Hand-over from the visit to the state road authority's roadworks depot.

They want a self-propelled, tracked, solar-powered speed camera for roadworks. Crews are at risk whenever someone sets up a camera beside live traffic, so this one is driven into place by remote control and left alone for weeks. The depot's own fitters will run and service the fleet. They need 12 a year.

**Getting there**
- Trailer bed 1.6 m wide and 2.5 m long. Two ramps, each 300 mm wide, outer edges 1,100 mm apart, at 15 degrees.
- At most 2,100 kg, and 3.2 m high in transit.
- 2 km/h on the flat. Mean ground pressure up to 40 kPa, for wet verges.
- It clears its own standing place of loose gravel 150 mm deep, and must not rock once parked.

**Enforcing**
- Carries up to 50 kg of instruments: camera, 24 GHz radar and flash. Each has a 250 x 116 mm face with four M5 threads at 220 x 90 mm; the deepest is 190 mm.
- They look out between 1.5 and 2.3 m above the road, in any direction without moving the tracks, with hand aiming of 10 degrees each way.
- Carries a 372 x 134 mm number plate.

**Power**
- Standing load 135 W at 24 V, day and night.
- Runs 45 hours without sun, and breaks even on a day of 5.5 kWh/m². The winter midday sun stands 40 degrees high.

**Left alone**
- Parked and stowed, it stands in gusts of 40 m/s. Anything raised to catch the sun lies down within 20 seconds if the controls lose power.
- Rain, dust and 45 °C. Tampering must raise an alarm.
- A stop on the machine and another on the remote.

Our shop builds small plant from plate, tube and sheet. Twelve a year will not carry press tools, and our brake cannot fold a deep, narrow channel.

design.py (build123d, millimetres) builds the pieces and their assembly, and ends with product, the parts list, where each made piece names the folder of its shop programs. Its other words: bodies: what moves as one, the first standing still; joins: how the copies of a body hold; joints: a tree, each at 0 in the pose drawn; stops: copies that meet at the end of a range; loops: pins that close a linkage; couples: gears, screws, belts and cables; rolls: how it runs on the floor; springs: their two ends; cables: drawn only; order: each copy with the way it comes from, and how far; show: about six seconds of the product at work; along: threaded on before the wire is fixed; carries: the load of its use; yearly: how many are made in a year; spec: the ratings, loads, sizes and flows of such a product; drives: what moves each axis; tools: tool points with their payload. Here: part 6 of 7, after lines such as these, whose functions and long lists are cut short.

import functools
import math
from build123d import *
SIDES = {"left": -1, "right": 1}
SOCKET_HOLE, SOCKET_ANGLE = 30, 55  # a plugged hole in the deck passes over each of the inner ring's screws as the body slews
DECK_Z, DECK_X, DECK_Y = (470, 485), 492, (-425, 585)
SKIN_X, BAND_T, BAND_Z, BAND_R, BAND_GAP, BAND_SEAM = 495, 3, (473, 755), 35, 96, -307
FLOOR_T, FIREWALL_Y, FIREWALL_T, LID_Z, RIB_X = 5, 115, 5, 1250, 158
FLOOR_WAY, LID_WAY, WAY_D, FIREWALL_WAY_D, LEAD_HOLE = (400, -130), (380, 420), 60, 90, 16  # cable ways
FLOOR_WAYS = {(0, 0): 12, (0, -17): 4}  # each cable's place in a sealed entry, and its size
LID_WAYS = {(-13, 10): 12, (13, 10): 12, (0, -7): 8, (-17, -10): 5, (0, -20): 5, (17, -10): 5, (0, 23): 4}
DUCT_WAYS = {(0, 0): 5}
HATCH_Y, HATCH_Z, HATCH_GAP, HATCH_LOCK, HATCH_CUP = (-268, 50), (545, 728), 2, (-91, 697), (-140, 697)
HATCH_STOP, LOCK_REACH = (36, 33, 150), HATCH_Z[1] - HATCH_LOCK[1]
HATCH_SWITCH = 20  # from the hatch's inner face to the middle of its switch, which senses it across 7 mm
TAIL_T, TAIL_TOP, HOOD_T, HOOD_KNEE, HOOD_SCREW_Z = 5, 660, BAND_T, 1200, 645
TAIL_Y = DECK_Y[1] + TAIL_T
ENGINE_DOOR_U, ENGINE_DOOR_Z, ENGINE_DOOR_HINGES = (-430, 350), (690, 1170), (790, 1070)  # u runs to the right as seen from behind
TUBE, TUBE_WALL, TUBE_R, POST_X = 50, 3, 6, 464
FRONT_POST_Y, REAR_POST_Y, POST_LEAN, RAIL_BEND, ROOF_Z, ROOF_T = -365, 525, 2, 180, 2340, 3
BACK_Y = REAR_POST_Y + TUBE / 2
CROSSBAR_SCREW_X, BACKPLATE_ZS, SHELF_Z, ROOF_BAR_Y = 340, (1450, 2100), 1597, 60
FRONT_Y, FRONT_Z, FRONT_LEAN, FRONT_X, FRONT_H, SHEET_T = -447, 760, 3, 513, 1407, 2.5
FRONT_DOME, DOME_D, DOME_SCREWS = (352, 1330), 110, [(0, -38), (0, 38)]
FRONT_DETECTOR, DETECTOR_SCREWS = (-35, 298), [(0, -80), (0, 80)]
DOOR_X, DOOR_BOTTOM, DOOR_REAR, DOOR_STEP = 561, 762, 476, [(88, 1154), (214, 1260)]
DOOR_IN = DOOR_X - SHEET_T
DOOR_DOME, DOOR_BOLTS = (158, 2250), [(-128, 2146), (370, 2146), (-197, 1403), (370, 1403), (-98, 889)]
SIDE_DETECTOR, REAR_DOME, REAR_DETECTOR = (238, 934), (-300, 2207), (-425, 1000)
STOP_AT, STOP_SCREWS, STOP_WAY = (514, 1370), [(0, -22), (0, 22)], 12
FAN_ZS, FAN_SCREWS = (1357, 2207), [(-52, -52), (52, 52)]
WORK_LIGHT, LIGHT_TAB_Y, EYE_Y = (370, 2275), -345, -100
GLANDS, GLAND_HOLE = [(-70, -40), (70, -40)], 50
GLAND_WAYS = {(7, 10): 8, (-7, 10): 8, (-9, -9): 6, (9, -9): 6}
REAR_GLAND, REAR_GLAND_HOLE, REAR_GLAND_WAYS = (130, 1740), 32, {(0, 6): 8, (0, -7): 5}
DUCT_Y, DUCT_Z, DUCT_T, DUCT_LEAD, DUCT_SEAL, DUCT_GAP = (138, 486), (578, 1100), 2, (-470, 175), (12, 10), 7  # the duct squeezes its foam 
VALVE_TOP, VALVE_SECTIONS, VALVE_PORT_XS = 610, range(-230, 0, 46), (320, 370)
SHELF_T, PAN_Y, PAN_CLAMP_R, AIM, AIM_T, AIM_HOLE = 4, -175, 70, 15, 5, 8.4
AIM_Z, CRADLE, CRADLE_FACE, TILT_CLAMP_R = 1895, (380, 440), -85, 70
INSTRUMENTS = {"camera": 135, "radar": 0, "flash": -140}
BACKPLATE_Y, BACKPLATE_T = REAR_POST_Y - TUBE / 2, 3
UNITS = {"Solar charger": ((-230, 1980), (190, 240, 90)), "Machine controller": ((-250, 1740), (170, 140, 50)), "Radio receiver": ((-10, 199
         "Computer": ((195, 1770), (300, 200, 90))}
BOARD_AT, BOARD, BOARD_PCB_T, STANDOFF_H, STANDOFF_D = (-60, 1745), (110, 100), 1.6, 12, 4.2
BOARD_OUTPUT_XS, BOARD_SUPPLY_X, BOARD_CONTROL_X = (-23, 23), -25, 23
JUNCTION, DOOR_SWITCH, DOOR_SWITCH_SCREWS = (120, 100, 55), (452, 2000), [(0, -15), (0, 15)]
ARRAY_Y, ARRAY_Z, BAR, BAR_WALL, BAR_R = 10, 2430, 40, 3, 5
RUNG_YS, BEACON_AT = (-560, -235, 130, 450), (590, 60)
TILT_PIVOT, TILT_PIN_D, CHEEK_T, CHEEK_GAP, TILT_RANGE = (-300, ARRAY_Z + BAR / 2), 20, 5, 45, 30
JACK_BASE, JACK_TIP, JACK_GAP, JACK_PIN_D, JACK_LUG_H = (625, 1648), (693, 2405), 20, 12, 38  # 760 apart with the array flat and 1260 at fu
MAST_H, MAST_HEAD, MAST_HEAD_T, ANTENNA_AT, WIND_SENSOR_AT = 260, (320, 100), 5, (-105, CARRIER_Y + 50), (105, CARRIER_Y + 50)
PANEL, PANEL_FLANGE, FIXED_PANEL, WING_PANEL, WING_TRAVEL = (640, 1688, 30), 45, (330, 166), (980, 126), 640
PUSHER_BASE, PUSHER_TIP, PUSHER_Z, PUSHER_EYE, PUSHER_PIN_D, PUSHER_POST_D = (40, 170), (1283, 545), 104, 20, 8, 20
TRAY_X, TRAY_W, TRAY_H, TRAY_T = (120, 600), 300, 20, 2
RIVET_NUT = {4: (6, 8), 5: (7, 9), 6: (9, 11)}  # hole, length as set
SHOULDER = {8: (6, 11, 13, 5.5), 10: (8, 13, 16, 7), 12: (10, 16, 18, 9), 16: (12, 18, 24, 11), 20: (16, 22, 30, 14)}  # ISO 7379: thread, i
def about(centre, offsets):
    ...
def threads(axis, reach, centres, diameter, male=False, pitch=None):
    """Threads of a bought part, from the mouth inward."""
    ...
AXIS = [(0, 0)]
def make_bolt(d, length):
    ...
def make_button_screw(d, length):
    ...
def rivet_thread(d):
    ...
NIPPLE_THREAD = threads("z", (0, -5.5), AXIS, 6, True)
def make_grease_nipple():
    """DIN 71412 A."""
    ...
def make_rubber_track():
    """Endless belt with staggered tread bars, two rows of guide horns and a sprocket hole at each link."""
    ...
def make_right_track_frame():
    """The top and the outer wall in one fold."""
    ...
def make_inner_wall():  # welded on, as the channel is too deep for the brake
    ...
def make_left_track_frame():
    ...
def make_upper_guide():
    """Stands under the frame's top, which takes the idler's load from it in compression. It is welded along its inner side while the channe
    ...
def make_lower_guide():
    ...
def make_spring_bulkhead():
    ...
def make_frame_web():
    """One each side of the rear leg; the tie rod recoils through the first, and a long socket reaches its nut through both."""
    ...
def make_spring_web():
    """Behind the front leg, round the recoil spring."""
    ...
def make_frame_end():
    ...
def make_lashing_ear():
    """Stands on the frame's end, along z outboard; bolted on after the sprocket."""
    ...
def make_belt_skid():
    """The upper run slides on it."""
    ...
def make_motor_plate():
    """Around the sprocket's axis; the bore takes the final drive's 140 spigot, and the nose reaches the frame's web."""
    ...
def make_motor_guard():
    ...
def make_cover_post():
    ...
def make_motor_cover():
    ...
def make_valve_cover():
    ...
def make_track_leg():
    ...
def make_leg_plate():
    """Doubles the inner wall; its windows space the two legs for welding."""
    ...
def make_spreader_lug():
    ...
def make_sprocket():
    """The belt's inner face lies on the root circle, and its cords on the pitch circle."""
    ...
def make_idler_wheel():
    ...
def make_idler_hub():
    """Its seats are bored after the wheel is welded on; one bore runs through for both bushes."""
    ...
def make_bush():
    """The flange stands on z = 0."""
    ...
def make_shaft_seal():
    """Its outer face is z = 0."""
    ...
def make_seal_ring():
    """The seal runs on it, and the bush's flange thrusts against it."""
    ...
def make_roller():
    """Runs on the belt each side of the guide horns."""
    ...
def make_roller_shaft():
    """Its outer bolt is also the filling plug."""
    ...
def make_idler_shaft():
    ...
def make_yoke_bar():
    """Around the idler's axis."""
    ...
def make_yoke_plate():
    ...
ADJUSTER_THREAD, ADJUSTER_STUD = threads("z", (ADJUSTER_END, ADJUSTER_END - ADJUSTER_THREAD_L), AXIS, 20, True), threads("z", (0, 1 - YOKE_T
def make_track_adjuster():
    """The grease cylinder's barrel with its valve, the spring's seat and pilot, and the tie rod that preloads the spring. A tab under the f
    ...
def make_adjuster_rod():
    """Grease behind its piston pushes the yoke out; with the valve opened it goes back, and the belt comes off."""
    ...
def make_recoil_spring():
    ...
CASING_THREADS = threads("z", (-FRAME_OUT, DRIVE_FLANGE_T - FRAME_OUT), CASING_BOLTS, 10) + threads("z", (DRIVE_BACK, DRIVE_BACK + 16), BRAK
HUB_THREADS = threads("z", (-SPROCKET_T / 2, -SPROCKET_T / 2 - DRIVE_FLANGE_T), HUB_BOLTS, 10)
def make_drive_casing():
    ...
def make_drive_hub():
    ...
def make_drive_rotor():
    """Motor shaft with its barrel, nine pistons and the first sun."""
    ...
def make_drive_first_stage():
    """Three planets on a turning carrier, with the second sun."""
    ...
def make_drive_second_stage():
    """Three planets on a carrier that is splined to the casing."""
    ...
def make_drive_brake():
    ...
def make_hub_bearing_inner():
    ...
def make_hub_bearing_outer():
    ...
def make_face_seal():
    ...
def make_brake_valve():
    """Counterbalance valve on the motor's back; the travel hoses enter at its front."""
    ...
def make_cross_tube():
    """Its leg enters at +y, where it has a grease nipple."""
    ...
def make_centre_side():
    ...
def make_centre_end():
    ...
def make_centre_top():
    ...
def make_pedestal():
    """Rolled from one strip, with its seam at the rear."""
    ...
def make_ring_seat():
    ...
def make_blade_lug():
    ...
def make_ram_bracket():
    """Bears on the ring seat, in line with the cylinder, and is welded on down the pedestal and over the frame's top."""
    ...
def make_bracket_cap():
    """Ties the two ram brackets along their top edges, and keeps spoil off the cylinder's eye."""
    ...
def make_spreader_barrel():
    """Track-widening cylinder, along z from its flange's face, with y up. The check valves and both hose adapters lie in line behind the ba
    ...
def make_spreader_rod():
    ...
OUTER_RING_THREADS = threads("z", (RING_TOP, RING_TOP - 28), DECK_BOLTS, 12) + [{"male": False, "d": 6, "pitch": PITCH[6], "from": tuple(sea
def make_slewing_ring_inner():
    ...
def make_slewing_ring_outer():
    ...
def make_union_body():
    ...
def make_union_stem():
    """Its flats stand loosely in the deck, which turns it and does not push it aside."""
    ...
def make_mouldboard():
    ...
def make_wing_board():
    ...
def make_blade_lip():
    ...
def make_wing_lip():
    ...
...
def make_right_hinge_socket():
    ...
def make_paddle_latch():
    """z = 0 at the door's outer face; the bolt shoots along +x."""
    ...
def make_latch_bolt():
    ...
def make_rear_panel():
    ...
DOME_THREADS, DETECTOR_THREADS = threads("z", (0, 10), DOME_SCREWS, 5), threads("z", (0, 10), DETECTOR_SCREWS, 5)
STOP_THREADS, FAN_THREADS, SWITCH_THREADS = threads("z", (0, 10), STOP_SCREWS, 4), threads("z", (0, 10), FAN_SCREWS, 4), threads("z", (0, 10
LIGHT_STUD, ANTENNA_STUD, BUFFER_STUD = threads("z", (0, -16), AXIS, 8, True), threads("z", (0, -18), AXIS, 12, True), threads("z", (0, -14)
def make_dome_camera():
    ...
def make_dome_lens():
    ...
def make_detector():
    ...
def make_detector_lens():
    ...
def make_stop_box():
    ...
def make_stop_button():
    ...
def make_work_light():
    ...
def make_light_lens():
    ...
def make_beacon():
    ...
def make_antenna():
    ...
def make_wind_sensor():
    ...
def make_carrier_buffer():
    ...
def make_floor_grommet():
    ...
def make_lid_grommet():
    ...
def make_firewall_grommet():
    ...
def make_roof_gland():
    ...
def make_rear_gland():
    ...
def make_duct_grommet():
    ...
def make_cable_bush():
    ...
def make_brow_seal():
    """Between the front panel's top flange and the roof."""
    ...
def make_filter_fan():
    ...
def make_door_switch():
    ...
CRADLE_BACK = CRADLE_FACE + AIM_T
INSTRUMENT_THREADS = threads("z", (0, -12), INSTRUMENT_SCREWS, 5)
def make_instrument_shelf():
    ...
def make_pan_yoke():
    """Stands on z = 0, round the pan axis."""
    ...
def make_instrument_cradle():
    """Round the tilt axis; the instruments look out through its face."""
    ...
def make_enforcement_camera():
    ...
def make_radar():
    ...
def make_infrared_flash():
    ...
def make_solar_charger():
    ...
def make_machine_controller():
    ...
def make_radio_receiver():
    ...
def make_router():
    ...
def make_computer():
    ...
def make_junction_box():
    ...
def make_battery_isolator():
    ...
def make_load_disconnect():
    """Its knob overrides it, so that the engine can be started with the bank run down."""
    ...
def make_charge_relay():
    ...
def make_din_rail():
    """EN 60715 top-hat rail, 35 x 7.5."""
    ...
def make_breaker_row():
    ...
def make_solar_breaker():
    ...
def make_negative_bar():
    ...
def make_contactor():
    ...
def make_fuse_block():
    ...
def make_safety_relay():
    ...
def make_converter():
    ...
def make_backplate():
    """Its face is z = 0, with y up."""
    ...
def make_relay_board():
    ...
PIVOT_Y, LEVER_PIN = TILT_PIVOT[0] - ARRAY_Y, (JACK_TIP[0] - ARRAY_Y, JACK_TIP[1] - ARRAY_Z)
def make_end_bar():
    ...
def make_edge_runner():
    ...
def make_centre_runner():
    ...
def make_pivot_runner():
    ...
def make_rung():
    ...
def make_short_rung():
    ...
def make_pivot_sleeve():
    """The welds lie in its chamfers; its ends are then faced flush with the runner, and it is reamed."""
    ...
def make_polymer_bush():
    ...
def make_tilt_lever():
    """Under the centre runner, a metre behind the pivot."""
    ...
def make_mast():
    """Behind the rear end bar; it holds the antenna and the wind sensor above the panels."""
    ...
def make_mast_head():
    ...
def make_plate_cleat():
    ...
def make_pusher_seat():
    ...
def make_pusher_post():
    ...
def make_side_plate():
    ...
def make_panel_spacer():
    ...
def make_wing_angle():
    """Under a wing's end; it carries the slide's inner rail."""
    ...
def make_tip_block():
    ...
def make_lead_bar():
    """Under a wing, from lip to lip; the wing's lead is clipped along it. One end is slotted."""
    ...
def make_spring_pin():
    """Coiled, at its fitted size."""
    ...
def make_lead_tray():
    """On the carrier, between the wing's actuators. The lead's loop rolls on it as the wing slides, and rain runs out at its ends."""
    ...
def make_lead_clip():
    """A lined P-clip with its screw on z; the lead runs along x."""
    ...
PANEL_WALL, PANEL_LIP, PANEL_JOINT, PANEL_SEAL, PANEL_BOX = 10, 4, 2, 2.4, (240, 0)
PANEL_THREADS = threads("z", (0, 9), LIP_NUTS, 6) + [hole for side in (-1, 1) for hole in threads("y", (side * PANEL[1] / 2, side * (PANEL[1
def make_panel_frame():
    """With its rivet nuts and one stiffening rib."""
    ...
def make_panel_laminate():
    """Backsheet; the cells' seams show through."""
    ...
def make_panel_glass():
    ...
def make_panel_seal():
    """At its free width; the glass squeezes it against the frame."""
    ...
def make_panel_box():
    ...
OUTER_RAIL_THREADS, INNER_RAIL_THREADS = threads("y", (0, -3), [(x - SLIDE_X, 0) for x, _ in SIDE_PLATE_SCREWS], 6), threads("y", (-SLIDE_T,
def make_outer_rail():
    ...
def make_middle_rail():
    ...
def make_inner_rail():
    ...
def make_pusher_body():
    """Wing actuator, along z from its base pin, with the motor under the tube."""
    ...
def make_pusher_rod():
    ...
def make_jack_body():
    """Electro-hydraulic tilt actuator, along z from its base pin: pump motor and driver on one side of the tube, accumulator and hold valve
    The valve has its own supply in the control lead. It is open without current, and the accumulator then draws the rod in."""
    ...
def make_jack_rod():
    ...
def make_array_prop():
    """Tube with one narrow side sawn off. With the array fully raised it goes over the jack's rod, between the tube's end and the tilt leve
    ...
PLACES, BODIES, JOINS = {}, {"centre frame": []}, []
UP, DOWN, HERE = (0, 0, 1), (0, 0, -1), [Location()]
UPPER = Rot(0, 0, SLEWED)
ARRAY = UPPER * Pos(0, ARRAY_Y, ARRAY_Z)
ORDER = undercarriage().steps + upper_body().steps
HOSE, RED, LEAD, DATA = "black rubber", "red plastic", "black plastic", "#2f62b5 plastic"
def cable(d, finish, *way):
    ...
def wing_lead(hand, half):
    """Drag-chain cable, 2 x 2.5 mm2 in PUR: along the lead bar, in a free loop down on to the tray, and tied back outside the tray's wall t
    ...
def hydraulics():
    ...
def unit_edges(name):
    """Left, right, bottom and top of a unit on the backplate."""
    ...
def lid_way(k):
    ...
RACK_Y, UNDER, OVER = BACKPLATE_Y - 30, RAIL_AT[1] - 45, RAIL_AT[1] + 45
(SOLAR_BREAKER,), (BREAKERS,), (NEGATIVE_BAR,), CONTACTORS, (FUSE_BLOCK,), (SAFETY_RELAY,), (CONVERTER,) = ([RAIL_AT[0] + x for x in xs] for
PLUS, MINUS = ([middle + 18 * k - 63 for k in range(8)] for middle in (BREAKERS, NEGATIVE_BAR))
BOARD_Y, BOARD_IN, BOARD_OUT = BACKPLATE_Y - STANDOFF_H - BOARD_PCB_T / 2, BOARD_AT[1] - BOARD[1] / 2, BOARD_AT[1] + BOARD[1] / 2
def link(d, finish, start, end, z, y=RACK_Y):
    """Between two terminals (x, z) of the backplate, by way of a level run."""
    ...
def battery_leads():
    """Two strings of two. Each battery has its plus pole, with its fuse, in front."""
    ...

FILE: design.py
def backplate_leads():
    controller, charger, radio, router, computer = (unit_edges(name) for name in ("Machine controller", "Solar charger", "Radio receiver", "Router", "Computer"))
    # Each load has its plus from the top of its own breaker, and its minus from the bar.
    loads = [(5, (controller[1] - 30, controller[2])), (5, (computer[0] + 20, computer[2])), (4, (CONVERTER - 18, OVER)), (4, (SAFETY_RELAY - 9, OVER))]
    for k, (d, (x, z)) in enumerate(loads):
        link(d, RED, (PLUS[k], OVER), (x, z), 1640 - 6 * k, RACK_Y - 17)
        link(d, LEAD, (MINUS[k + 1], OVER), (x + 12, z), 1640 - 6 * k, RACK_Y - 10)
    for k, (x, z) in enumerate(((radio[1] - 44, radio[2]), (router[0] + 20, router[2])), 4):
        for finish, start, beside in ((RED, PLUS[k], 0), (LEAD, MINUS[k + 1], 7)):
            y, lane = RACK_Y + beside - 2, 6 + 16 * (k - 4)
            rise = [(lane, y, 1892), (x, y, 1892)] if x != lane else []
            cable(4, finish, (start, y, OVER), (start, y, 1650 - 8 * k), (lane, y, 1650 - 8 * k), *rise, (x, y, z))
    link(5, LEAD, (CONVERTER + 18, OVER), (controller[1] - 45, controller[2]), 1655, RACK_Y - 22)

    # the drive rail: two contactors in series, then a fuse each for the relay board, the radio's stop contacts and the tilt actuator
    (first, second), (feed, board_fuse, radio_fuse, jack_fuse) = CONTACTORS, (FUSE_BLOCK + 18 * k - 27 for k in range(4))
    link(7, RED, (PLUS[6], OVER), (first - 18, OVER), 1610, RACK_Y + 19)
    link(7, RED, (first, UNDER), (second - 18, UNDER), UNDER - 30)
    supply = BOARD_AT[0] + BOARD_SUPPLY_X
    link(7, RED, (second - 18, OVER), (feed, OVER), 1612, RACK_Y + 14)
    link(6, RED, (board_fuse, OVER), (supply - 5, BOARD_IN), 1656, BOARD_Y)
    cable(6, LEAD, (MINUS[7], RACK_Y + 11, OVER), (MINUS[7], RACK_Y + 11, 1636), (supply + 5, RACK_Y + 11, 1636), (supply + 5, RACK_Y + 11, 1668), (supply + 5, BOARD_Y, BOARD_IN))
    link(5, RED, (radio_fuse, OVER), (35, radio[2]), 1645, RACK_Y + 11)
    link(6, RED, (radio[0] + 15, radio[2]), (controller[1] - 15, controller[3]), 1826, RACK_Y + 6)
    x, control = controller[1] - 6, BOARD_AT[0] + BOARD_CONTROL_X
    cable(6, LEAD, (x, RACK_Y, controller[2]), (x, RACK_Y, 1644), (control, RACK_Y, 1644), (control, RACK_Y, 1668), (control, BOARD_Y, BOARD_IN))
    jack = Location(Plane((0, *JACK_BASE), x_dir=(1, 0, 0), z_dir=Vector(0, *JACK_TIP) - Vector(0, *JACK_BASE)))
    inside, edge = BACKPLATE_Y + 8, CROSSBAR_SCREW_X + 65
    power, data = (("jack", UPPER * jack, (108, 0, 70 - 14 * k), (145, 0, 70 - 14 * k), "upper body", UPPER, (x, BACK_Y + 50, z), (x, inside, z))
                   for k, (x, z) in enumerate(about(REAR_GLAND, list(REAR_GLAND_WAYS))))
    x, _, z = power[-1]
    cable(8, LEAD, *power, (edge, inside, z), (edge, RACK_Y, z - 60), (edge, RACK_Y, 1660), (jack_fuse, RACK_Y, 1660), (jack_fuse, RACK_Y, OVER))
    x, _, z = data[-1]
    cable(5, DATA, *data, (-edge, inside, z), (-edge, RACK_Y, controller[2] + 30), (controller[0], RACK_Y, controller[2] + 30))

    # the stop circuit
    cable(6, "#e0b90f plastic", (DOOR_X, *STOP_AT), (380, *STOP_AT), (SAFETY_RELAY + 9, RACK_Y, STOP_AT[1] + 40), (SAFETY_RELAY + 9, RACK_Y, UNDER))
    for k, x in enumerate(CONTACTORS):
        link(4, LEAD, (SAFETY_RELAY - 9, UNDER), (x + 18, UNDER), UNDER - 45 + 15 * k, RACK_Y - 14 + 8 * k)
    link(4, LEAD, (SAFETY_RELAY + 15, OVER), (controller[1] - 60, controller[2]), 1648, RACK_Y - 22)

    # data
    link(5, DATA, (radio[0] + 30, radio[2]), (controller[1] - 30, controller[3]), 1836, RACK_Y - 2)
    cable(5, DATA, (controller[1] - 45, RACK_Y - 10, controller[3]), (controller[1] - 45, RACK_Y - 10, 1846), (-100, RACK_Y - 10, 1846), (-60, RACK_Y - 10, 1880), (180, RACK_Y - 10, 1880), (180, RACK_Y - 10, router[2]))
    cable(5, DATA, (290, RACK_Y, router[2]), (290, RACK_Y, computer[3]))

    # from the solar breaker to the charger
    x, y = SOLAR_BREAKER - 9, RACK_Y - 42
    cable(8, LEAD, (x, RACK_Y - 16, OVER), (x, RACK_Y - 16, OVER + 30), (x, y, OVER + 60), (x, y, charger[2]))

    # the harnesses to the valve bank and the engine
    cable(12, LEAD, (-280, RACK_Y - 14, controller[2]), (-280, RACK_Y - 14, 1630), (-280, 370, 1600), (-280, 340, 1480), (*FLOOR_WAY, 1440), (FLOOR_WAY[0], FLOOR_WAY[1], VALVE_TOP))
    hole = lid_way(2)
    cable(8, LEAD, (-260, RACK_Y - 14, controller[2]), (-260, RACK_Y - 14, 1645), (-260, 390, 1615), (-260, 390, 1420), (*hole, 1410), (*hole, 1170), (200, 325, 980), (120, 325, 980))


def wiring():
    y, roof = RACK_Y, ROOF_Z + ROOF_T
    (left, _, bottom, top), router = unit_edges("Machine controller"), unit_edges("Router")

    def to_controller(d, lane, *start):
        """Along the top of the backplate and down its left edge."""
        x, z = -350 - 9 * lane, top - 10 - 10 * lane
        cable(d, LEAD, *start, (x, y + 10, 2150 + 9 * lane), (x, y + 10, z), (left, y + 10, z))

    def from_below(d, lane, *start):
        """Under the rail and up past its left end."""
        x, depth, z = -360 - 8 * (lane % 3), y + 16 - 8 * (lane // 3), bottom + 8 + 6 * (lane % 3)
        cable(d, LEAD, *start, (x, depth, 1410 - 8 * (lane % 3)), (x, depth, z), (left, depth, z))

    to_controller(4, 0, (-60, BACK_Y - 20, FAN_ZS[1]), (-120, BACK_Y - 20, FAN_ZS[1]))
    from_below(4, 0, (-60, BACK_Y - 20, FAN_ZS[0]), (-290, BACK_Y - 20, FAN_ZS[0]))
    x, (switch, level) = DECK_X + 10, DOOR_SWITCH
    to_controller(4, 1, (x, switch, level + 35), (x, switch, level + 70), (x, 350, level + 90), (400, 330, level + 100), (360, 340, 2159))
    cable(4, LEAD, (-x, switch, level - 35), (-x, switch, level - 100), (-x, 350, level - 140), (-430, 330, level - 170), (-420, y - 8, bottom + 45), (left, y - 8, bottom + 45))

    # intruder detectors
    from_below(5, 1, UPPER * FRONT, (FRONT_DETECTOR[0], 0, FRONT_DETECTOR[1]), (FRONT_DETECTOR[0], 22, FRONT_DETECTOR[1]), (FRONT_DETECTOR[0], 22, 620), UPPER, (-200, -100, 1380))
    x, under, lane = SKIN_X - 25, LID_Z - 60, FIREWALL_Y + 25
    starts = [((SKIN_X, *SIDE_DETECTOR), (x, *SIDE_DETECTOR), (x, 400, under)),
              ((-SKIN_X, *SIDE_DETECTOR), (-x, *SIDE_DETECTOR), (*DUCT_LEAD, DUCT_Z[1] - 60), (*DUCT_LEAD, DUCT_Z[1] + 40), (-400, lane, under), (LID_WAY[0], lane, under)),
              ((REAR_DETECTOR[0], TAIL_Y + HOOD_T, REAR_DETECTOR[1]), (REAR_DETECTOR[0], 560, REAR_DETECTOR[1]), (REAR_DETECTOR[0], 470, under - 8), (REAR_DETECTOR[0], lane + 8, under - 8), (LID_WAY[0] - 17, lane + 8, under - 8))]
    for k, start in enumerate(starts):
        hole = lid_way(5 - k)
        from_below(5, 3 + k, *start, (*hole, under), (*hole, 1350 + 8 * k))

    # the switches of the hatch and the engine door
    behind, beside = BAND_T + HATCH_SWITCH, HATCH_STOP[0] / 2 + 10
    hole, x, v, z = about(FLOOR_WAY, list(FLOOR_WAYS))[1], SKIN_X - behind, HATCH_Y[0] + beside, sum(HATCH_Z) / 2 + 35
    from_below(4, 8, (x, v, z), (x, v, 705), (*hole, 705), (*hole, 1425))
    hole, x, v, z = lid_way(6), -ENGINE_DOOR_U[0] - beside, TAIL_Y + HOOD_T - behind, sum(ENGINE_DOOR_Z) / 2 + 35
    from_below(4, 6, (x, v, z), (x, v, 1130), (*hole, under), (*hole, 1374))

    # dome cameras, on the router
    def to_router(d, port, *start):
        x = router[0] + 20 + 30 * port
        cable(d, DATA, *start, (x, y + 5, 2210), (x, y + 5, router[3]))

    for port, (hand, side) in enumerate(SIDES.items()):
        x, z = side * FRONT_DOME[0], FRONT_DOME[1]
        to_router(5, 4 * port, UPPER * FRONT, (x, 0, z), (x, 60, z), UPPER, (x, -100, 2230))
        x = side * (DOOR_IN - 18)
        to_router(5, 1 + 4 * port, f"{hand} door", (side * DOOR_X, *DOOR_DOME), (x, *DOOR_DOME), (x, 120, 2080), (x, -130, 2060), (x, -130, 1900), "upper body", (side * 400, -130, 1900), (side * 400, -130, 2200))
    to_router(5, 2, (REAR_DOME[0], BACK_Y + SHEET_T, REAR_DOME[1]), (REAR_DOME[0], 440, REAR_DOME[1]))

    # instruments, on the computer
    (x, z), (_, _, deep) = UNITS["Computer"]
    for k, (depth, height) in enumerate(zip((190, 60, 140), INSTRUMENTS.values())):
        start, port = (40, PAN_Y + CRADLE_BACK + depth, AIM_Z + height), (x - 7, BACKPLATE_Y - BACKPLATE_T - deep, z + 50 - 40 * k)
        cable(8, LEAD, "instrument head", start, (40, 0, start[2]), "upper body", (100, 180, port[2] - 80), (port[0], 330, port[2]), port)

    # through the roof
    def gland(side, way):
        return about(GLANDS[(1 + side) // 2], list(GLAND_WAYS))[way]

    def to_array(side, lane):
        """From under a gland round the tilt axis to the junction box on the carrier."""
        hole, x, front = gland(side, lane), side * (36 + 10 * lane), TILT_PIVOT[0] - 60
        return (*hole, 2235), (*hole, 2400), (x, front, 2400), "carrier", (x, front, 2492), (side * (6 + 10 * lane), -250, 2492), (side * (6 + 10 * lane), ARRAY_Y - JUNCTION[0] / 2, 2492)

    def from_mast(side):
        """One of the antenna's leads, under the carrier to the tilt axis and through a gland."""
        (u, v), x, hole = ANTENNA_AT, side * 42, gland(side, (5 + side) // 2)
        back = [(u, v, MAST_H - 13), (u, v, MAST_H - 60), (x, v + 5, MAST_H - 110), (x, v + 5, -8), (x, PIVOT_Y + 40, -8)]
        return "carrier", ARRAY, *back, "upper body", UPPER, (hole[0], TILT_PIVOT[0] + 30, 2385), (*hole, 2385), (*hole, 2250)

    cable(8, LEAD, (SOLAR_BREAKER, y - 16, UNDER), (SOLAR_BREAKER, y - 16, UNDER - 40), (-415, y - 30, UNDER - 40), (-415, y - 30, 2235), *to_array(-1, 0))
    cable(8, LEAD, (left, y + 10, top - 70), (-400, y + 10, top - 70), (-400, y + 10, 2235), *to_array(-1, 1))
    for lane, x in enumerate(BOARD_AT[0] + x for x in BOARD_OUTPUT_XS):
        cable(8, LEAD, (x, BOARD_Y, BOARD_OUT), (x, BOARD_Y, 1850), (x, 420, 1890), (x, 420, 2235), *to_array(1, lane))
    radio = unit_edges("Radio receiver")
    cable(6, LEAD, *from_mast(-1), (radio[0] + 50, y, 2250), (radio[0] + 50, y, radio[3]))
    to_router(6, 3, *from_mast(1))
    for side in SIDES.values():
        hole, x = gland(side, (5 - side) // 2), side * WORK_LIGHT[0]
        to_controller(6, 3 + side, (x, LIGHT_TAB_Y, WORK_LIGHT[1] - 24), (x, LIGHT_TAB_Y + 28, WORK_LIGHT[1] - 24), (x - side * 20, -255, 2322), (x - side * 50, -180, roof + 4), (side * 180, -165, roof + 4), (hole[0], -120, 2376), (*hole, 2376), (*hole, 2225))

    # on the array
    (u, v), box = WIND_SENSOR_AT, JUNCTION[1] / 2
    cable(5, LEAD, "carrier", ARRAY, (u, v, MAST_H - 13), (u, v, MAST_H - 60), (54, v, MAST_H - 110), (54, v, -8), (54, 780, -8), (54, 720, 45), (70, 260, 45), (80, 100, 45), (35, 90, 60), (35, JUNCTION[0] / 2, 60))
    for hand, side in SIDES.items():
        half = ARRAY * Rot(0, 0, 90 - 90 * side)
        wing_lead(hand, half)
        x, z = FIXED_PANEL[0] + PANEL_BOX[0] - 28, FIXED_PANEL[1]
        cable(6, LEAD, half, "carrier", (x, 30, z + 14), (120, 30, z + 14), (70, 30, z - 5), (0, 30, z - 5), (0, 30, BAR + JUNCTION[2]))
        x, y = BEACON_AT[0], side * BEACON_AT[1] - 32
        cable(5, LEAD, half, "carrier", (x, y, 0), (x, y, 25), (POST_X + 75, y, 25), (POST_X + 35, y, -5), (POST_X - 35, y, -5), (POST_X - 75, y, 25), (TRAY_X[0] - 10, 15, 25), (TRAY_X[0] - 45, 15, 48), (box, 15, 48))
        for end in (-1, 1):
            base, tip = (Vector(u, end * v, PUSHER_Z - 34) for u, v in (PUSHER_BASE, PUSHER_TIP))
            run = (tip - base).normalized()
            beside = base + run.cross(Vector(UP)) * end * 45  # tied back along the motor to the actuator's pivot, clear of the wing's loop
            cable(5, LEAD, half, f"{hand} pusher {(3 + end) // 2}", base + run * 150, base + run * 180, beside + run * 180, beside + run * 60, "carrier", (35, end * 105, 74), (35, end * JUNCTION[0] / 2, 74))


hydraulics()
battery_leads()
backplate_leads()
wiring()

# ---------------------------------------------------------------- pieces
S355, S235, DC01, ALU = "structural steel S355", "mild steel S235", "steel DC01", "aluminium 5052-H32"
BLACK, YELLOW, OCHRE, ORANGE, ZINC = "#17171a paint", "#e4df3c paint", "#dca52c paint", "#f07a1e paint", "zinc steel"
PIECES = {}


def made(material, finish, *names):
    for name in names:
        PIECES[name] = {"folder": name.lower().replace(" ", "_"), "material": material, "finish": finish}


def bought(unit, *parts):
    """Each part: name, material, finish, grams, and its threads if it has any."""
    for name, material, finish, grams, *holes in parts:
        PIECES[name] = {"bought": unit, "material": material, "finish": finish, "grams": grams, **({"threads": holes[0]} if holes else {})}


made(S355, BLACK, "Left track frame", "Right track frame", "Inner wall", "Upper guide", "Lower guide", "Spring bulkhead", "Frame web", "Spring web", "Frame end", "Belt skid", "Motor plate", "Motor guard", "Cover post",
     "Track leg", "Leg plate", "Spreader lug", "Idler wheel", "Idler hub", "Yoke bar", "Yoke plate")
made(S355, BLACK, "Cross tube", "Centre side", "Centre end", "Centre top", "Pedestal", "Ring seat", "Blade lug", "Ram bracket", "Bracket cap")
made(S355, BLACK, "Mouldboard", "Wing board", "Blade beam", "Blade arm", "Arm boss", "Ram lug", "Blade fender", "Wing ear", "Wing end", "Blade lip", "Wing lip", "Crush sleeve")
made(S235, BLACK, "Lashing ear", "Motor cover", "Valve cover")
made("wear steel 450 HB", BLACK, "Sprocket")
made("steel C45", BLACK, "Roller")
made("alloy steel 42CrMo4", "steel", "Roller shaft", "Idler shaft")
made("alloy steel 42CrMo4", ZINC, "Blade pin")
made(S235, ZINC, "End washer")
made("phosphor bronze", "bronze", "Bush")
made("spring steel", "blackened steel", "Recoil spring")
bought("rubber track belt 230 x 48 x 68 with steel cords and core bars", ("Rubber track", "rubber NR", "#36322f rubber", 47000))
bought("grease track adjuster, cylinder 40 x 50 stroke with check valve and M20 tie rod with 80 of thread",
       ("Track adjuster", "steel", "blackened steel", 6100, ADJUSTER_THREAD), ("Adjuster rod", "steel", "chrome", 730, ADJUSTER_STUD))
bought("radial shaft seal DIN 3760 AS 35 x 47 x 7 with dust lip", ("Shaft seal", "rubber NBR", "black rubber", 12))
bought("hardened and ground inner ring 30 x 35 x 13", ("Seal ring", "bearing steel 100Cr6", "steel", 25))
bought("grease nipple DIN 71412 A M6", ("Grease nipple", "steel", ZINC, 3, NIPPLE_THREAD))
bought("hydraulic final drive, 12 cm3 piston motor with disc brake and planetary gearbox 38:1, 250 bar",
       ("Drive casing", "cast iron", BLACK, 9000, CASING_THREADS), ("Drive hub", "steel", "#2c2c2e paint", 6200, HUB_THREADS), ("Drive rotor", "steel", "steel", 1300), ("Drive first stage", "steel", "steel", 1400),
       ("Drive second stage", "steel", "steel", 1600), ("Drive brake", "steel", "bronze", 600), ("Face seal", "steel", "blackened steel", 250), ("Hub bearing inner", "steel", "steel", 230), ("Hub bearing outer", "steel", "steel", 200))
bought("counterbalance valve G3/8, 250 bar", ("Brake valve", "steel", "#2c2c2e paint", 1900))
bought("hydraulic cylinder 50/25 x 155, front flange, both G1/4 ports and the check valves in its cap, 160 bar", ("Spreader barrel", "steel", BLACK, 3900), ("Spreader rod", "steel", "chrome", 1500))
bought("hydraulic cylinder 63/35 x 118, 449 closed, with load-holding valve, 160 bar", ("Ram barrel", "steel", BLACK, 6500), ("Ram rod", "steel", "chrome", 3700))
bought("four-point ball slewing ring 530 x 62 with pilot diameters, inner gear m4 z96, lip seals", ("Slewing ring inner", "steel", "blackened steel", 18000), ("Slewing ring outer", "steel", BLACK, 20000, OUTER_RING_THREADS))
bought("hydraulic rotary union, 8 ways G3/8 and a drain, 250 bar", ("Union body", "cast iron", BLACK, 15000), ("Union stem", "steel", "steel", 12000))

made(S355, OCHRE, "Deck", "Tie down", "Deck rib", "Firewall", "Floor ledge", "Panel cleat")
made("cast steel", OCHRE, "Boom bracket")
made("alloy steel 42CrMo4", "blackened steel", "Slew pinion")
made(S235, BLACK, "Front wall", "Floor", "Battery stop", "Battery clamp", "Roof", "Roof rail", "Rear post", "Crossbar", "Shelf rail", "Canopy foot", "Side frame", "Engine lid", "Panel batten", "Pivot cheek", "Cheek strut", "Light tab",
     "Jack lug", "Stay lug", "Door brace", "Instrument shelf", "Front sill", "Band pad")
made(S355, BLACK, "Handrail")
made(S355, ORANGE, "Lifting eye", "Array prop")
made(S235, YELLOW, "Side bumper", "Corner bumper", "Tail guard")
made(DC01, YELLOW, "Left band", "Right band", "Left skirt", "Hatch skirt", "Hatch", "Engine panel", "Radiator panel", "Engine hood", "Front panel", "Rear panel", "Left door", "Right door", "Door rim", "Door cap",
     "Engine door", "Hatch stop", "Post cover", "Air duct", "Hood upstand")
made(ALU, BLACK, "Pan yoke", "Instrument cradle")
made(ALU, "aluminium", "Backplate", "Wing angle", "Tip block", "Panel spacer")
made(S235, BLACK, "End bar", "Edge runner", "Centre runner", "Pivot runner", "Rung", "Short rung", "Pivot sleeve", "Tilt lever", "Plate cleat", "Pusher seat", "Pusher post", "Mast", "Mast head")
made(S235, "#33353a paint", "Side plate")
made(S355, BLACK, "Blade brace")
made("FR4", "green", "Relay board")
made(ALU, "aluminium", "Lead bar")
made(S235, BLACK, "Lead tray")
WHITE, GREY, DARK = "white plastic", "light grey plastic", "black plastic"
bought("orbital hydraulic motor 200 cm3 with spring-applied brake and crossport relief, 32 keyed shaft", ("Slew motor", "cast iron", BLACK, 13000), ("Slew motor shaft", "steel", "steel", 1100, SLEW_SHAFT_THREAD))
bought("parallel key DIN 6885 A 10 x 8 x 50", ("Parallel key", "steel", "steel", 30))
bought("grease line elbow M6 for 6 mm tube", ("Grease elbow", "steel", ZINC, 30, GREASE_STUD))
bought("grease line block for 6 mm tube, with M6 stud and M6 nipple port", ("Grease block", "steel", ZINC, 30, GREASE_STUD + GREASE_SOCKET))
bought(f"push-in blanking plug for a {SOCKET_HOLE} hole", ("Blanking plug", "rubber EPDM", "black rubber", 6))
bought("rubber mount 60 x 55, M10", ("Engine mount", "steel", "black rubber", 260, MOUNT_THREADS))
bought("diesel engine, 3 cylinders, 1.1 l, 15 kW, 24 V starter, with start and glow relays, energise-to-run fuel solenoid, silencer and air cleaner", ("Diesel engine", "cast iron", "#4a4d52 paint", 98000, ENGINE_THREADS))
bought("load-sensing piston pump 22 cm3, SAE B, 250 bar", ("Hydraulic pump", "cast iron", "#2c2c2e paint", 13000))
bought("cooling pack: 15 kW engine radiator with baffle and fan shroud, and 5 kW oil cooler with cold bypass",
       ("Radiator", "aluminium", "aluminium", 9600), ("Oil cooler", "aluminium", BLACK, 3700), ("Fan shroud", "PP", DARK, 400))
bought("closed-cell EPDM foam strip 12 x 10, self-adhesive", ("Duct seal", "foam", "black rubber", 30))
bought("hydraulic tank 15 l with spin-on return filter and drain plug, filled", ("Oil tank", "steel", BLACK, 24000))
bought("fuel tank 16 l with non-return filler and vent, filled", ("Fuel tank", "HDPE", "#6b5a2e plastic", 16000, FILLER_THREAD))
bought("lockable fuel cap", ("Fuel cap", "PA6", DARK, 150, CAP_THREAD))

bought("proportional valve bank, 5 sections and unloader, 250 bar with 160 bar port reliefs for the cylinders, 24 V 1.2 A coils", ("Valve bank", "steel", "#2c2c2e paint", 16000))
bought("AGM front-terminal battery 12 V 180 Ah, 560 x 125 x 316, with terminal covers", ("Battery", "ABS", "#55585c plastic", 57000, POLE_THREADS))
bought("battery terminal fuse 150 A 58 V, M8, with insulating cap", ("Terminal fuse", "PA6 V0", "red plastic", 60, FUSE_STUD))
bought("heat-shrink sleeve, adhesive-lined, 1.5 thick", ("Clamp sleeve", "PVC", DARK, 90))
bought("foil-faced mineral wool mat 25, self-adhesive", ("Lid insulation", "felt", "aluminium", 900))
bought("rubber strip 20 x 12 x 300, self-adhesive", ("Battery pad", "rubber EPDM", "black rubber", 80))
bought("butt hinge 66 x 163, weldable", ("Hatch hinge fixed", "steel", YELLOW, 50), ("Hatch hinge leaf", "steel", YELLOW, 95))
bought("quarter-turn cam lock M20 with detent", ("Cam lock", "zinc", "chrome", 30, LOCK_THREAD), ("Lock cam", "steel", "chrome", 25))
bought("bezel nut M20 x 1", ("Lock bezel", "brass", "chrome", 7, BEZEL_THREAD))
bought("snap-in finger pull cup 36", ("Finger cup", "PA6", DARK, 8))
for hand in SIDES:
    for half, grams in (("pin", 95), ("socket", 80)):
        bought(f"weld-on lift-off flag hinge 14 x 100, {hand} hand, {half} half", (f"{hand.title()} hinge {half}", S235, "#55562a paint", grams))
bought("paddle slam latch with lock and sprung bolt", ("Paddle latch", "zinc", BLACK, 650), ("Latch bolt", "steel", ZINC, 70))
bought("EPDM hollow door seal strip 10 x 8, self-adhesive", ("Door seal", "rubber EPDM", "black rubber", 140))
bought("EPDM hollow bulb seal 20", ("Hinge seal", "rubber EPDM", "black rubber", 180))
bought("telescopic door stay, 416 to 666, with end stop and hold-open catch", ("Door stay", "steel", ZINC, 350), ("Stay rod", "steel", ZINC, 230))
bought("EPDM glazing rubber for 5 mm glass in 2.5 mm sheet", ("Window seal", "rubber EPDM", "black rubber", 650))
bought("toughened low-iron glass 440 x 530 x 5", ("Window pane", "glass", "clear", 2900))
bought("number plate 372 x 134", ("Number plate", "aluminium", "white paint", 180))
bought("mini dome network camera, PoE 6 W, IP67", ("Dome camera", "aluminium", "white paint", 480, DOME_THREADS), ("Dome lens", "PC", DARK, 60))
bought("outdoor dual infrared intruder detector 12 V 0.4 W", ("Detector", "ASA", WHITE, 520, DETECTOR_THREADS), ("Detector lens", "HDPE", "#2a2a2c plastic", 10))
bought("emergency stop station, 2 NC contacts 24 V 4 A", ("Stop box", "PC", "#f0c419 plastic", 160, STOP_THREADS), ("Stop button", "PA6", "#d6351f plastic", 40))
bought("LED work light 24 V 18 W", ("Work light", "aluminium", BLACK, 380, LIGHT_STUD), ("Light lens", "PC", "#e8e6df plastic", 25))
bought("amber LED beacon 24 V 10 W", ("Beacon", "PC", "#ff8a14 plastic", 260))
bought("LTE, GNSS and radio antenna puck with two leads", ("Antenna", "ASA", DARK, 220, ANTENNA_STUD))
bought("ultrasonic wind sensor 0 to 60 m/s, 24 V 0.5 W, 4 to 20 mA", ("Wind sensor", "ASA", DARK, 300, ANTENNA_STUD))
bought("buffer 50 x 87 with M8 stud", ("Carrier buffer", "rubber NR", "black rubber", 170, BUFFER_STUD))
bought("cable entry seal for a 50 hole, two cables of 8 and two of 6, IP65", ("Roof gland", "rubber EPDM", "black rubber", 28))
for name, hole, ways in (("Floor grommet", WAY_D, FLOOR_WAYS), ("Lid grommet", WAY_D, LID_WAYS), ("Rear gland", REAR_GLAND_HOLE, REAR_GLAND_WAYS), ("Duct grommet", LEAD_HOLE, DUCT_WAYS)):
    bought(f"cable entry seal for a {hole} hole, {len(ways)}-way, IP65", (name, "rubber EPDM", "black rubber", hole * hole // 90))
bought(f"open grommet for a {FIREWALL_WAY_D} hole in {FIREWALL_T} mm sheet", ("Firewall grommet", "rubber EPDM", "black rubber", 30))
bought("cable bush 12 x 8 x 54", ("Cable bush", "rubber EPDM", "black rubber", 5))
bought("EPDM seal strip 10 x 5, self-adhesive", ("Brow seal", "rubber EPDM", "black rubber", 30))
bought("closed-cell EPDM foam strip 25 x 8, self-adhesive", ("Upstand seal", "foam", "black rubber", 25))
bought("closed-cell EPDM foam strip 15 x 8, self-adhesive", ("Sill seal", "foam", "black rubber", 15))
bought("closed-cell EPDM foam strip 10 x 12, self-adhesive, with bonded corners", ("Cabinet seal", "foam", "black rubber", 75))
bought("filter fan 120 mm, 24 V 4 W, IP54", ("Filter fan", "PBT-GF30", DARK, 260, FAN_THREADS))
bought("inductive door switch, side sensing, 12 mm range, 24 V", ("Door switch", "PBT-GF30", "red plastic", 60, SWITCH_THREADS))
bought("enforcement camera, 12 MP global shutter, 75 mm lens, 24 V 14 W", ("Enforcement camera", "aluminium", "#2c2c2e paint", 5500, INSTRUMENT_THREADS))
bought("24 GHz tracking radar, 24 V 9 W", ("Radar", "aluminium", "#c9ccd2 paint", 1900, INSTRUMENT_THREADS))
bought("850 nm infrared flash, 30 degree beam, 24 V 15 W", ("Infrared flash", "aluminium", "#4b5f86 paint", 4200, INSTRUMENT_THREADS))
bought("MPPT solar charger 100 V 40 A for 24 V", ("Solar charger", "aluminium", "#1f5fae paint", 3000))
bought("mobile machine controller, CAN and Ethernet, 24 inputs, 24 high-side outputs of 2.5 A in two banks with separate supplies, 24 V", ("Machine controller", "aluminium", "aluminium", 1100))
bought("radio remote receiver with two stop contacts of 10 A, aerial socket, CAN, 24 V", ("Radio receiver", "PA6-GF30", "#f0c419 plastic", 700))
bought("cellular router with 8-port PoE switch, 24 V 12 W", ("Router", "aluminium", "#2c2c2e paint", 900))
bought("fanless computer with encrypted recorder, 24 V 20 W", ("Computer", "aluminium", "#2c2c2e paint", 5200))
bought("junction box with terminals, two 10 A 250 V DC string fuses and glands, IP66", ("Junction box", "PC", "#3a3c40 plastic", 320))
bought("battery isolator 24 V, two poles of 250 A, with an 80 A feed fuse and, on its bank side, a 50 A charger fuse", ("Battery isolator", "PA6-GF30", "red plastic", 700))
bought("low-voltage disconnect 24 V 100 A, opens at 23.2 V and closes at 25.6 V, latching, with override knob", ("Load disconnect", "PA6-GF30", DARK, 400))
bought("voltage-sensing charge relay 24 V 100 A, senses both sides, closes at 26.6 V and opens at 25.6 V, with two 60 A fuses", ("Charge relay", "PA6-GF30", DARK, 350))
bought("AGM starter battery 24 V 20 Ah, 250 A cranking, in a bolt-down case with terminal covers and a 200 A fuse", ("Starter battery", "ABS", "#55585c plastic", 14000))
bought("DC fuse block, 40 A feed and three ways fused 15 A, 10 A and 15 A, rail clip", ("Fuse block", "PA6 V0", GREY, 260))
bought("DIN rail 35 x 7.5 x 700", ("DIN rail", "steel", ZINC, 230))
bought("DC circuit breakers, 8 poles, 4 to 40 A, with comb busbar, rail clip", ("Breaker row", "PA6 V0", WHITE, 950))
bought("DC circuit breaker and isolator, 2 poles, 16 A 250 V, rail clip", ("Solar breaker", "PA6 V0", WHITE, 240))
bought("distribution block, 16 ways, 125 A, rail clip", ("Negative bar", "PA6 V0", "#2f62b5 plastic", 400))
bought("DC contactor 24 V coil, 40 A, with mirror contact, rail clip", ("Contactor", "PA6 V0", GREY, 380))
bought("two-channel safety relay 24 V, rail clip", ("Safety relay", "PA6 V0", "#f0c419 plastic", 230))
bought("DC converter 24 V to 12 V 60 W, rail clip", ("Converter", "PC V0", GREY, 300))
bought("flanged polymer bush 20 x 23 x 16.5", ("Polymer bush", "acetal (POM)", "#3a3c40 plastic", 3))
bought("solar panel 200 W 36 V, 1688 x 640 x 30", ("Panel frame", "aluminium", "#cfcec8 paint", 2600, PANEL_THREADS), ("Panel laminate", "PET", "#c9c7a6 plastic", 1500),
       ("Panel seal", "rubber EPDM", "black rubber", 45), ("Panel glass", "glass", "#17213f paint", 7800), ("Panel box", "PC", DARK, 150))
bought("coiled spring pin ISO 8750 5 x 10, stainless", ("Spring pin", "stainless spring steel 301", "steel", 1))
bought("P-clip for a 9 mm cable, 12 wide, M4, stainless with EPDM liner", ("Lead clip", "stainless steel 304", "black rubber", 5))
bought("telescopic slide 650, rack synchronised, 640 travel, 120 kg", ("Outer rail", "steel", ZINC, 750, OUTER_RAIL_THREADS), ("Middle rail", "steel", ZINC, 800), ("Inner rail", "steel", ZINC, 550, INNER_RAIL_THREADS))
bought("linear actuator 24 V 2 A, 250 N, 600 stroke, 700 closed, self-locking, Hall feedback and limit switches", ("Pusher body", "aluminium", "aluminium", 1500), ("Pusher rod", "aluminium", "aluminium", 350))
bought("fail-safe electro-hydraulic actuator 24 V 12 A, 3 kN at 35 mm/s, 500 stroke, 760 closed, IP66, with driver, limit switches and position by CAN; holds 6 kN on a separately fed 6 W valve, "
       "and without power on that valve its accumulator retracts it with 1 kN in 15 s, against a check valve", ("Jack body", "aluminium", BLACK, 10500), ("Jack rod", "steel", "steel", 1500))
for d, length in ((8, 20), (12, 40), (16, 40), (20, 55)):
    thread, thread_l, *_ = SHOULDER[d]
    bought(f"shoulder screw ISO 7379 {d} x {length}, M{thread}", (f"Shoulder screw {d}x{length}", "steel", ZINC, round(d * d * length / 95), threads("z", (-length, -length - thread_l), AXIS, thread, True)))
for d, (hole, length) in RIVET_NUT.items():
    bought(f"rivet nut M{d}, knurled, reduced head", (f"Rivet nut M{d}", "steel", ZINC, round(hole * hole * length / 300, 1), rivet_thread(d)))
for name, d, length, finish, grams in (("Panel screw", 6, 16, YELLOW, 4.5), ("Panel screw", 4, 12, YELLOW, 1.4), ("Latch screw", 4, 12, BLACK, 1.4)):
    bought(f"pin-hex security button screw M{d} x {length}", (f"{name} M{d}x{length}", "steel", finish, grams, threads("z", (0, -length), AXIS, d, True)))
PIECES["Clip screw, thread lock"] = {"bought": "ISO7380 M4x10", "finish": ZINC}
PIECES["Rivet 4x4.5"] = {"bought": "RIVET 4x4.5", "finish": YELLOW}
PIECES["Stud M6x12"] = {"bought": "STUD M6x12", "finish": YELLOW}  # clinched flush before the panel is coated
STANDARD = {"Bolt": "ISO4017", "Cap screw": "ISO4762", "Button screw": "ISO7380", "Set screw": "ISO4026", "Nut": "ISO4032", "Lock nut": "ISO7040", "Washer": "ISO7089", "Wave washer": "DIN137", "Standoff": "STANDOFF", "Tie rod": "ROD"}
for name in PLACES:
    kind, _, size = name.rpartition(" ")
    if name not in PIECES:
        PIECES[name] = {"bought": f"{STANDARD[kind]} {size}", "finish": ZINC}


def placed(name, piece):
    return [place * piece for place in PLACES[name]]


if __name__ == "__main__":
    assembly = Compound(children=[
        *placed("Centre top", make_centre_top()),  # Centre top
        *placed("Centre side", make_centre_side()),  # Centre side
        *placed("Cross tube", make_cross_tube()),  # Cross tube
        *placed("Centre end", make_centre_end()),  # Centre end
        *placed("Pedestal", make_pedestal()),  # Pedestal
        *placed("Ring seat", make_ring_seat()),  # Ring seat
        *placed("Ram bracket", make_ram_bracket()),  # Ram bracket
        *placed("Bracket cap", make_bracket_cap()),  # Bracket cap
        *placed("Blade lug", make_blade_lug()),  # Blade lug
        *placed("Blade beam", make_blade_beam()),  # Blade beam
        *placed("Mouldboard", make_mouldboard()),  # Mouldboard
        *placed("Ram lug", make_ram_lug()),  # Ram lug
        *placed("Blade fender", make_blade_fender()),  # Blade fender
        *placed("Blade arm", make_blade_arm()),  # Blade arm
        *placed("Arm boss", make_arm_boss()),  # Arm boss
        *placed("Blade brace", make_blade_brace()),  # Blade brace
        *placed("Bush", make_bush()),  # Bush
        *placed("Wing board", make_wing_board()),  # Wing board
        *placed("Wing end", make_wing_end()),  # Wing end
        *placed("Blade lip", make_blade_lip()),  # Blade lip
        *placed("Wing lip", make_wing_lip()),  # Wing lip
        *placed("Crush sleeve", make_crush_sleeve()),  # Crush sleeve
        *placed("Wing ear", make_wing_ear()),  # Wing ear
        *placed("Blade pin", make_blade_pin()),  # Blade pin
        *placed("End washer", make_end_washer()),  # End washer
        *placed("Ram barrel", make_ram_barrel()),  # Ram barrel
        *placed("Ram rod", make_ram_rod()),  # Ram rod
        *placed("Spreader barrel", make_spreader_barrel()),  # Spreader barrel
        *placed("Spreader rod", make_spreader_rod()),  # Spreader rod
        *placed("Left track frame", make_left_track_frame()),  # Left track frame
        *placed("Inner wall", make_inner_wall()),  # Inner wall
        *placed("Upper guide", make_upper_guide()),  # Upper guide
        *placed("Spring bulkhead", make_spring_bulkhead()),  # Spring bulkhead
        *placed("Frame web", make_frame_web()),  # Frame web
        *placed("Spring web", make_spring_web()),  # Spring web
        *placed("Frame end", make_frame_end()),  # Frame end
        *placed("Belt skid", make_belt_skid()),  # Belt skid
        *placed("Motor plate", make_motor_plate()),  # Motor plate
        *placed("Cover post", make_cover_post()),  # Cover post
        *placed("Motor guard", make_motor_guard()),  # Motor guard
        *placed("Spreader lug", make_spreader_lug()),  # Spreader lug
        *placed("Track leg", make_track_leg()),  # Track leg
        *placed("Leg plate", make_leg_plate()),  # Leg plate
        *placed("Lower guide", make_lower_guide()),  # Lower guide
        *placed("Idler wheel", make_idler_wheel()),  # Idler wheel
        *placed("Idler hub", make_idler_hub()),  # Idler hub
        *placed("Yoke plate", make_yoke_plate()),  # Yoke plate
        *placed("Yoke bar", make_yoke_bar()),  # Yoke bar
        *placed("Idler shaft", make_idler_shaft()),  # Idler shaft
        *placed("Track adjuster", make_track_adjuster()),  # Track adjuster
        *placed("Adjuster rod", make_adjuster_rod()),  # Adjuster rod
        *placed("Shaft seal", make_shaft_seal()),  # Shaft seal
        *placed("Seal ring", make_seal_ring()),  # Seal ring
        *placed("Grease nipple", make_grease_nipple()),  # Grease nipple
        *placed("Recoil spring", make_recoil_spring()),  # Recoil spring
        *placed("Valve cover", make_valve_cover()),  # Valve cover
        *placed("Roller", make_roller()),  # Roller
        *placed("Roller shaft", make_roller_shaft()),  # Roller shaft
        *placed("Drive casing", make_drive_casing()),  # Drive casing
        *placed("Drive hub", make_drive_hub()),  # Drive hub
        *placed("Drive rotor", make_drive_rotor()),  # Drive rotor
        *placed("Drive first stage", make_drive_first_stage()),  # Drive first stage
        *placed("Drive second stage", make_drive_second_stage()),  # Drive second stage
        *placed("Drive brake", make_drive_brake()),  # Drive brake
        *placed("Face seal", make_face_seal()),  # Face seal
        *placed("Hub bearing inner", make_hub_bearing_inner()),  # Hub bearing inner
        *placed("Hub bearing outer", make_hub_bearing_outer()),  # Hub bearing outer
        *placed("Sprocket", make_sprocket()),  # Sprocket
        *placed("Lashing ear", make_lashing_ear()),  # Lashing ear
        *placed("Brake valve", make_brake_valve()),  # Brake valve
        *placed("Motor cover", make_motor_cover()),  # Motor cover
        *placed("Rubber track", make_rubber_track()),  # Rubber track
        *placed("Right track frame", make_right_track_frame()),  # Right track frame
        *placed("Union body", make_union_body()),  # Union body
        *placed("Union stem", make_union_stem()),  # Union stem
        *placed("Slewing ring inner", make_slewing_ring_inner()),  # Slewing ring inner
        *placed("Slewing ring outer", make_slewing_ring_outer()),  # Slewing ring outer
        *placed("Deck", make_deck()),  # Deck
        *placed("Tie down", make_tie_down()),  # Tie down
        *placed("Front wall", make_front_wall()),  # Front wall
        *placed("Boom bracket", make_boom_bracket()),  # Boom bracket
        *placed("Deck rib", make_deck_rib()),  # Deck rib
        *placed("Firewall", make_firewall()),  # Firewall
        *placed("Floor ledge", make_floor_ledge()),  # Floor ledge
        *placed("Panel cleat", make_panel_cleat()),  # Panel cleat
        *placed("Side bumper", make_side_bumper()),  # Side bumper
        *placed("Tail guard", make_tail_guard()),  # Tail guard
        *placed("Firewall grommet", make_firewall_grommet()),  # Firewall grommet
        *placed("Slew motor", make_slew_motor()),  # Slew motor
        *placed("Slew motor shaft", make_slew_motor_shaft()),  # Slew motor shaft
        *placed("Parallel key", make_parallel_key()),  # Parallel key
        *placed("Grease elbow", make_grease_elbow()),  # Grease elbow
        *placed("Grease block", make_grease_block()),  # Grease block
        *placed("Blanking plug", make_blanking_plug()),  # Blanking plug
        *placed("Slew pinion", make_slew_pinion()),  # Slew pinion
        *placed("Engine mount", make_engine_mount()),  # Engine mount
        *placed("Diesel engine", make_diesel_engine()),  # Diesel engine
        *placed("Hydraulic pump", make_hydraulic_pump()),  # Hydraulic pump
        *placed("Radiator", make_radiator()),  # Radiator
        *placed("Oil cooler", make_oil_cooler()),  # Oil cooler
        *placed("Fan shroud", make_fan_shroud()),  # Fan shroud
        *placed("Duct seal", make_duct_seal()),  # Duct seal
        *placed("Oil tank", make_oil_tank()),  # Oil tank
        *placed("Fuel tank", make_fuel_tank()),  # Fuel tank
        *placed("Valve bank", make_valve_bank()),  # Valve bank
        *placed("Fuel cap", make_fuel_cap()),  # Fuel cap
        *placed("Floor", make_floor()),  # Floor
        *placed("Cabinet seal", make_cabinet_seal()),  # Cabinet seal
        *placed("Battery stop", make_battery_stop()),  # Battery stop
        *placed("Floor grommet", make_floor_grommet()),  # Floor grommet
        *placed("Battery pad", make_battery_pad()),  # Battery pad
        *placed("Left band", make_left_band()),  # Left band
        *placed("Corner bumper", make_corner_bumper()),  # Corner bumper
        *placed("Right band", make_right_band()),  # Right band
        *placed("Band pad", make_band_pad()),  # Band pad
        *placed("Left skirt", make_left_skirt()),  # Left skirt
        *placed("Hatch skirt", make_hatch_skirt()),  # Hatch skirt
        *placed("Hatch hinge fixed", make_hatch_hinge_fixed()),  # Hatch hinge fixed
        *placed("Hatch hinge leaf", make_hatch_hinge_leaf()),  # Hatch hinge leaf
        *placed("Hatch", make_hatch()),  # Hatch
        *placed("Hatch stop", make_hatch_stop()),  # Hatch stop
        *placed("Cam lock", make_cam_lock()),  # Cam lock
        *placed("Lock cam", make_lock_cam()),  # Lock cam
        *placed("Lock bezel", make_lock_bezel()),  # Lock bezel
        *placed("Finger cup", make_finger_cup()),  # Finger cup
        *placed("Battery", make_battery()),  # Battery
        *placed("Starter battery", make_starter_battery()),  # Starter battery
        *placed("Battery clamp", make_battery_clamp()),  # Battery clamp
        *placed("Clamp sleeve", make_clamp_sleeve()),  # Clamp sleeve
        *placed("Terminal fuse", make_terminal_fuse()),  # Terminal fuse
        *placed("Roof", make_roof()),  # Roof
        *placed("Roof rail", make_roof_rail()),  # Roof rail
        *placed("Rear post", make_rear_post()),  # Rear post
        *placed("Crossbar", make_crossbar()),  # Crossbar
        *placed("Engine lid", make_engine_lid()),  # Engine lid
        *placed("Lid insulation", make_lid_insulation()),  # Lid insulation
        *placed("Shelf rail", make_shelf_rail()),  # Shelf rail
        *placed("Canopy foot", make_canopy_foot()),  # Canopy foot
        *placed("Panel batten", make_panel_batten()),  # Panel batten
        *placed("Front sill", make_front_sill()),  # Front sill
        *placed("Sill seal", make_sill_seal()),  # Sill seal
        *placed("Side frame", make_side_frame()),  # Side frame
        *placed("Pivot cheek", make_pivot_cheek()),  # Pivot cheek
        *placed("Cheek strut", make_cheek_strut()),  # Cheek strut
        *placed("Light tab", make_light_tab()),  # Light tab
        *placed("Lifting eye", make_lifting_eye()),  # Lifting eye
        *placed("Jack lug", make_jack_lug()),  # Jack lug
        *placed("Door seal", make_door_seal()),  # Door seal
        *placed("Door switch", make_door_switch()),  # Door switch
        *placed("Work light", make_work_light()),  # Work light
        *placed("Light lens", make_light_lens()),  # Light lens
        *placed("Cable bush", make_cable_bush()),  # Cable bush
        *placed("Lid grommet", make_lid_grommet()),  # Lid grommet
        *placed("Roof gland", make_roof_gland()),  # Roof gland
        *placed("Antenna", make_antenna()),  # Antenna
        *placed("Carrier buffer", make_carrier_buffer()),  # Carrier buffer
        *placed("Backplate", make_backplate()),  # Backplate
        *placed("Relay board", make_relay_board()),  # Relay board
        *placed("Solar charger", make_solar_charger()),  # Solar charger
        *placed("Machine controller", make_machine_controller()),  # Machine controller
        *placed("Radio receiver", make_radio_receiver()),  # Radio receiver
        *placed("Router", make_router()),  # Router
        *placed("DIN rail", make_din_rail()),  # DIN rail
        *placed("Breaker row", make_breaker_row()),  # Breaker row
        *placed("Solar breaker", make_solar_breaker()),  # Solar breaker
        *placed("Negative bar", make_negative_bar()),  # Negative bar
        *placed("Contactor", make_contactor()),  # Contactor
        *placed("Fuse block", make_fuse_block()),  # Fuse block
        *placed("Safety relay", make_safety_relay()),  # Safety relay
        *placed("Converter", make_converter()),  # Converter
        *placed("Computer", make_computer()),  # Computer
        *placed("Battery isolator", make_battery_isolator()),  # Battery isolator
        *placed("Load disconnect", make_load_disconnect()),  # Load disconnect
        *placed("Charge relay", make_charge_relay()),  # Charge relay
        *placed("Instrument shelf", make_instrument_shelf()),  # Instrument shelf
        *placed("Pan yoke", make_pan_yoke()),  # Pan yoke
        *placed("Instrument cradle", make_instrument_cradle()),  # Instrument cradle
        *placed("Enforcement camera", make_enforcement_camera()),  # Enforcement camera
        *placed("Radar", make_radar()),  # Radar
        *placed("Infrared flash", make_infrared_flash()),  # Infrared flash
        *placed("Radiator panel", make_radiator_panel()),  # Radiator panel
        *placed("Air duct", make_air_duct()),  # Air duct
        *placed("Duct grommet", make_duct_grommet()),  # Duct grommet
        *placed("Detector", make_detector()),  # Detector
        *placed("Detector lens", make_detector_lens()),  # Detector lens
        *placed("Engine panel", make_engine_panel()),  # Engine panel
        *placed("Engine hood", make_engine_hood()),  # Engine hood
        *placed("Hood upstand", make_hood_upstand()),  # Hood upstand
        *placed("Upstand seal", make_upstand_seal()),  # Upstand seal
        *placed("Engine door", make_engine_door()),  # Engine door
        *placed("Rear panel", make_rear_panel()),  # Rear panel
        *placed("Rear gland", make_rear_gland()),  # Rear gland
        *placed("Stop box", make_stop_box()),  # Stop box
        *placed("Stop button", make_stop_button()),  # Stop button
        *placed("Dome camera", make_dome_camera()),  # Dome camera
        *placed("Dome lens", make_dome_lens()),  # Dome lens
        *placed("Filter fan", make_filter_fan()),  # Filter fan
        *placed("Array prop", make_array_prop()),  # Array prop
        *placed("Front panel", make_front_panel()),  # Front panel
        *placed("Left hinge pin", make_left_hinge_pin()),  # Left hinge pin
        *placed("Hinge seal", make_hinge_seal()),  # Hinge seal
        *placed("Right hinge pin", make_right_hinge_pin()),  # Right hinge pin
        *placed("Brow seal", make_brow_seal()),  # Brow seal

        *placed("Window seal", make_window_seal()),  # Window seal
        *placed("Window pane", make_window_pane()),  # Window pane
        *placed("Post cover", make_post_cover()),  # Post cover
        *placed("Number plate", make_number_plate()),  # Number plate
        *placed("Handrail", make_handrail()),  # Handrail
        *placed("Left door", make_left_door()),  # Left door
        *placed("Door rim", make_door_rim()),  # Door rim
        *placed("Door cap", make_door_cap()),  # Door cap
        *placed("Left hinge socket", make_left_hinge_socket()),  # Left hinge socket
        *placed("Door brace", make_door_brace()),  # Door brace
        *placed("Door stay", make_door_stay()),  # Door stay
        *placed("Stay rod", make_stay_rod()),  # Stay rod
        *placed("Stay lug", make_stay_lug()),  # Stay lug
        *placed("Paddle latch", make_paddle_latch()),  # Paddle latch
        *placed("Latch bolt", make_latch_bolt()),  # Latch bolt
        *placed("Right door", make_right_door()),  # Right door
        *placed("Right hinge socket", make_right_hinge_socket()),  # Right hinge socket
        *placed("Jack body", make_jack_body()),  # Jack body
        *placed("Jack rod", make_jack_rod()),  # Jack rod
        *placed("End bar", make_end_bar()),  # End bar
        *placed("Centre runner", make_centre_runner()),  # Centre runner
        *placed("Pivot runner", make_pivot_runner()),  # Pivot runner
        *placed("Edge runner", make_edge_runner()),  # Edge runner
        *placed("Pivot sleeve", make_pivot_sleeve()),  # Pivot sleeve
        *placed("Rung", make_rung()),  # Rung
        *placed("Short rung", make_short_rung()),  # Short rung
        *placed("Tilt lever", make_tilt_lever()),  # Tilt lever
        *placed("Mast", make_mast()),  # Mast
        *placed("Mast head", make_mast_head()),  # Mast head
        *placed("Wind sensor", make_wind_sensor()),  # Wind sensor
        *placed("Plate cleat", make_plate_cleat()),  # Plate cleat
        *placed("Pusher seat", make_pusher_seat()),  # Pusher seat
        *placed("Pusher post", make_pusher_post()),  # Pusher post
        *placed("Polymer bush", make_polymer_bush()),  # Polymer bush
        *placed("Beacon", make_beacon()),  # Beacon
        *placed("Junction box", make_junction_box()),  # Junction box
        *placed("Panel frame", make_panel_frame()),  # Panel frame
        *placed("Panel laminate", make_panel_laminate()),  # Panel laminate
        *placed("Panel seal", make_panel_seal()),  # Panel seal
        *placed("Panel glass", make_panel_glass()),  # Panel glass
        *placed("Panel box", make_panel_box()),  # Panel box
        *placed("Wing angle", make_wing_angle()),  # Wing angle
        *placed("Tip block", make_tip_block()),  # Tip block
        *placed("Lead bar", make_lead_bar()),  # Lead bar
        *placed("Spring pin", make_spring_pin()),  # Spring pin
        *placed("Lead tray", make_lead_tray()),  # Lead tray
        *placed("Lead clip", make_lead_clip()),  # Lead clip
        *placed("Outer rail", make_outer_rail()),  # Outer rail
        *placed("Middle rail", make_middle_rail()),  # Middle rail
        *placed("Inner rail", make_inner_rail()),  # Inner rail
        *placed("Side plate", make_side_plate()),  # Side plate
        *placed("Pusher body", make_pusher_body()),  # Pusher body
        *placed("Pusher rod", make_pusher_rod()),  # Pusher rod
        *placed("Panel spacer", make_panel_spacer()),  # Panel spacer
        *placed("Bolt M10x20", make_bolt(10, 20)),  # Bolt M10x20
        *placed("Bolt M10x25", make_bolt(10, 25)),  # Bolt M10x25
        *placed("Bolt M12x25", make_bolt(12, 25)),  # Bolt M12x25
        *placed("Bolt M12x30", make_bolt(12, 30)),  # Bolt M12x30
        *placed("Bolt M12x35", make_bolt(12, 35)),  # Bolt M12x35
        *placed("Bolt M16x160", make_bolt(16, 160)),  # Bolt M16x160
        *placed("Bolt M8x20", make_bolt(8, 20)),  # Bolt M8x20
        *placed("Bolt M8x50", make_bolt(8, 50)),  # Bolt M8x50
        *placed("Button screw M3x6", make_button_screw(3, 6)),  # Button screw M3x6
        *placed("Button screw M4x10", make_button_screw(4, 10)),  # Button screw M4x10
        *placed("Button screw M5x10", make_button_screw(5, 10)),  # Button screw M5x10
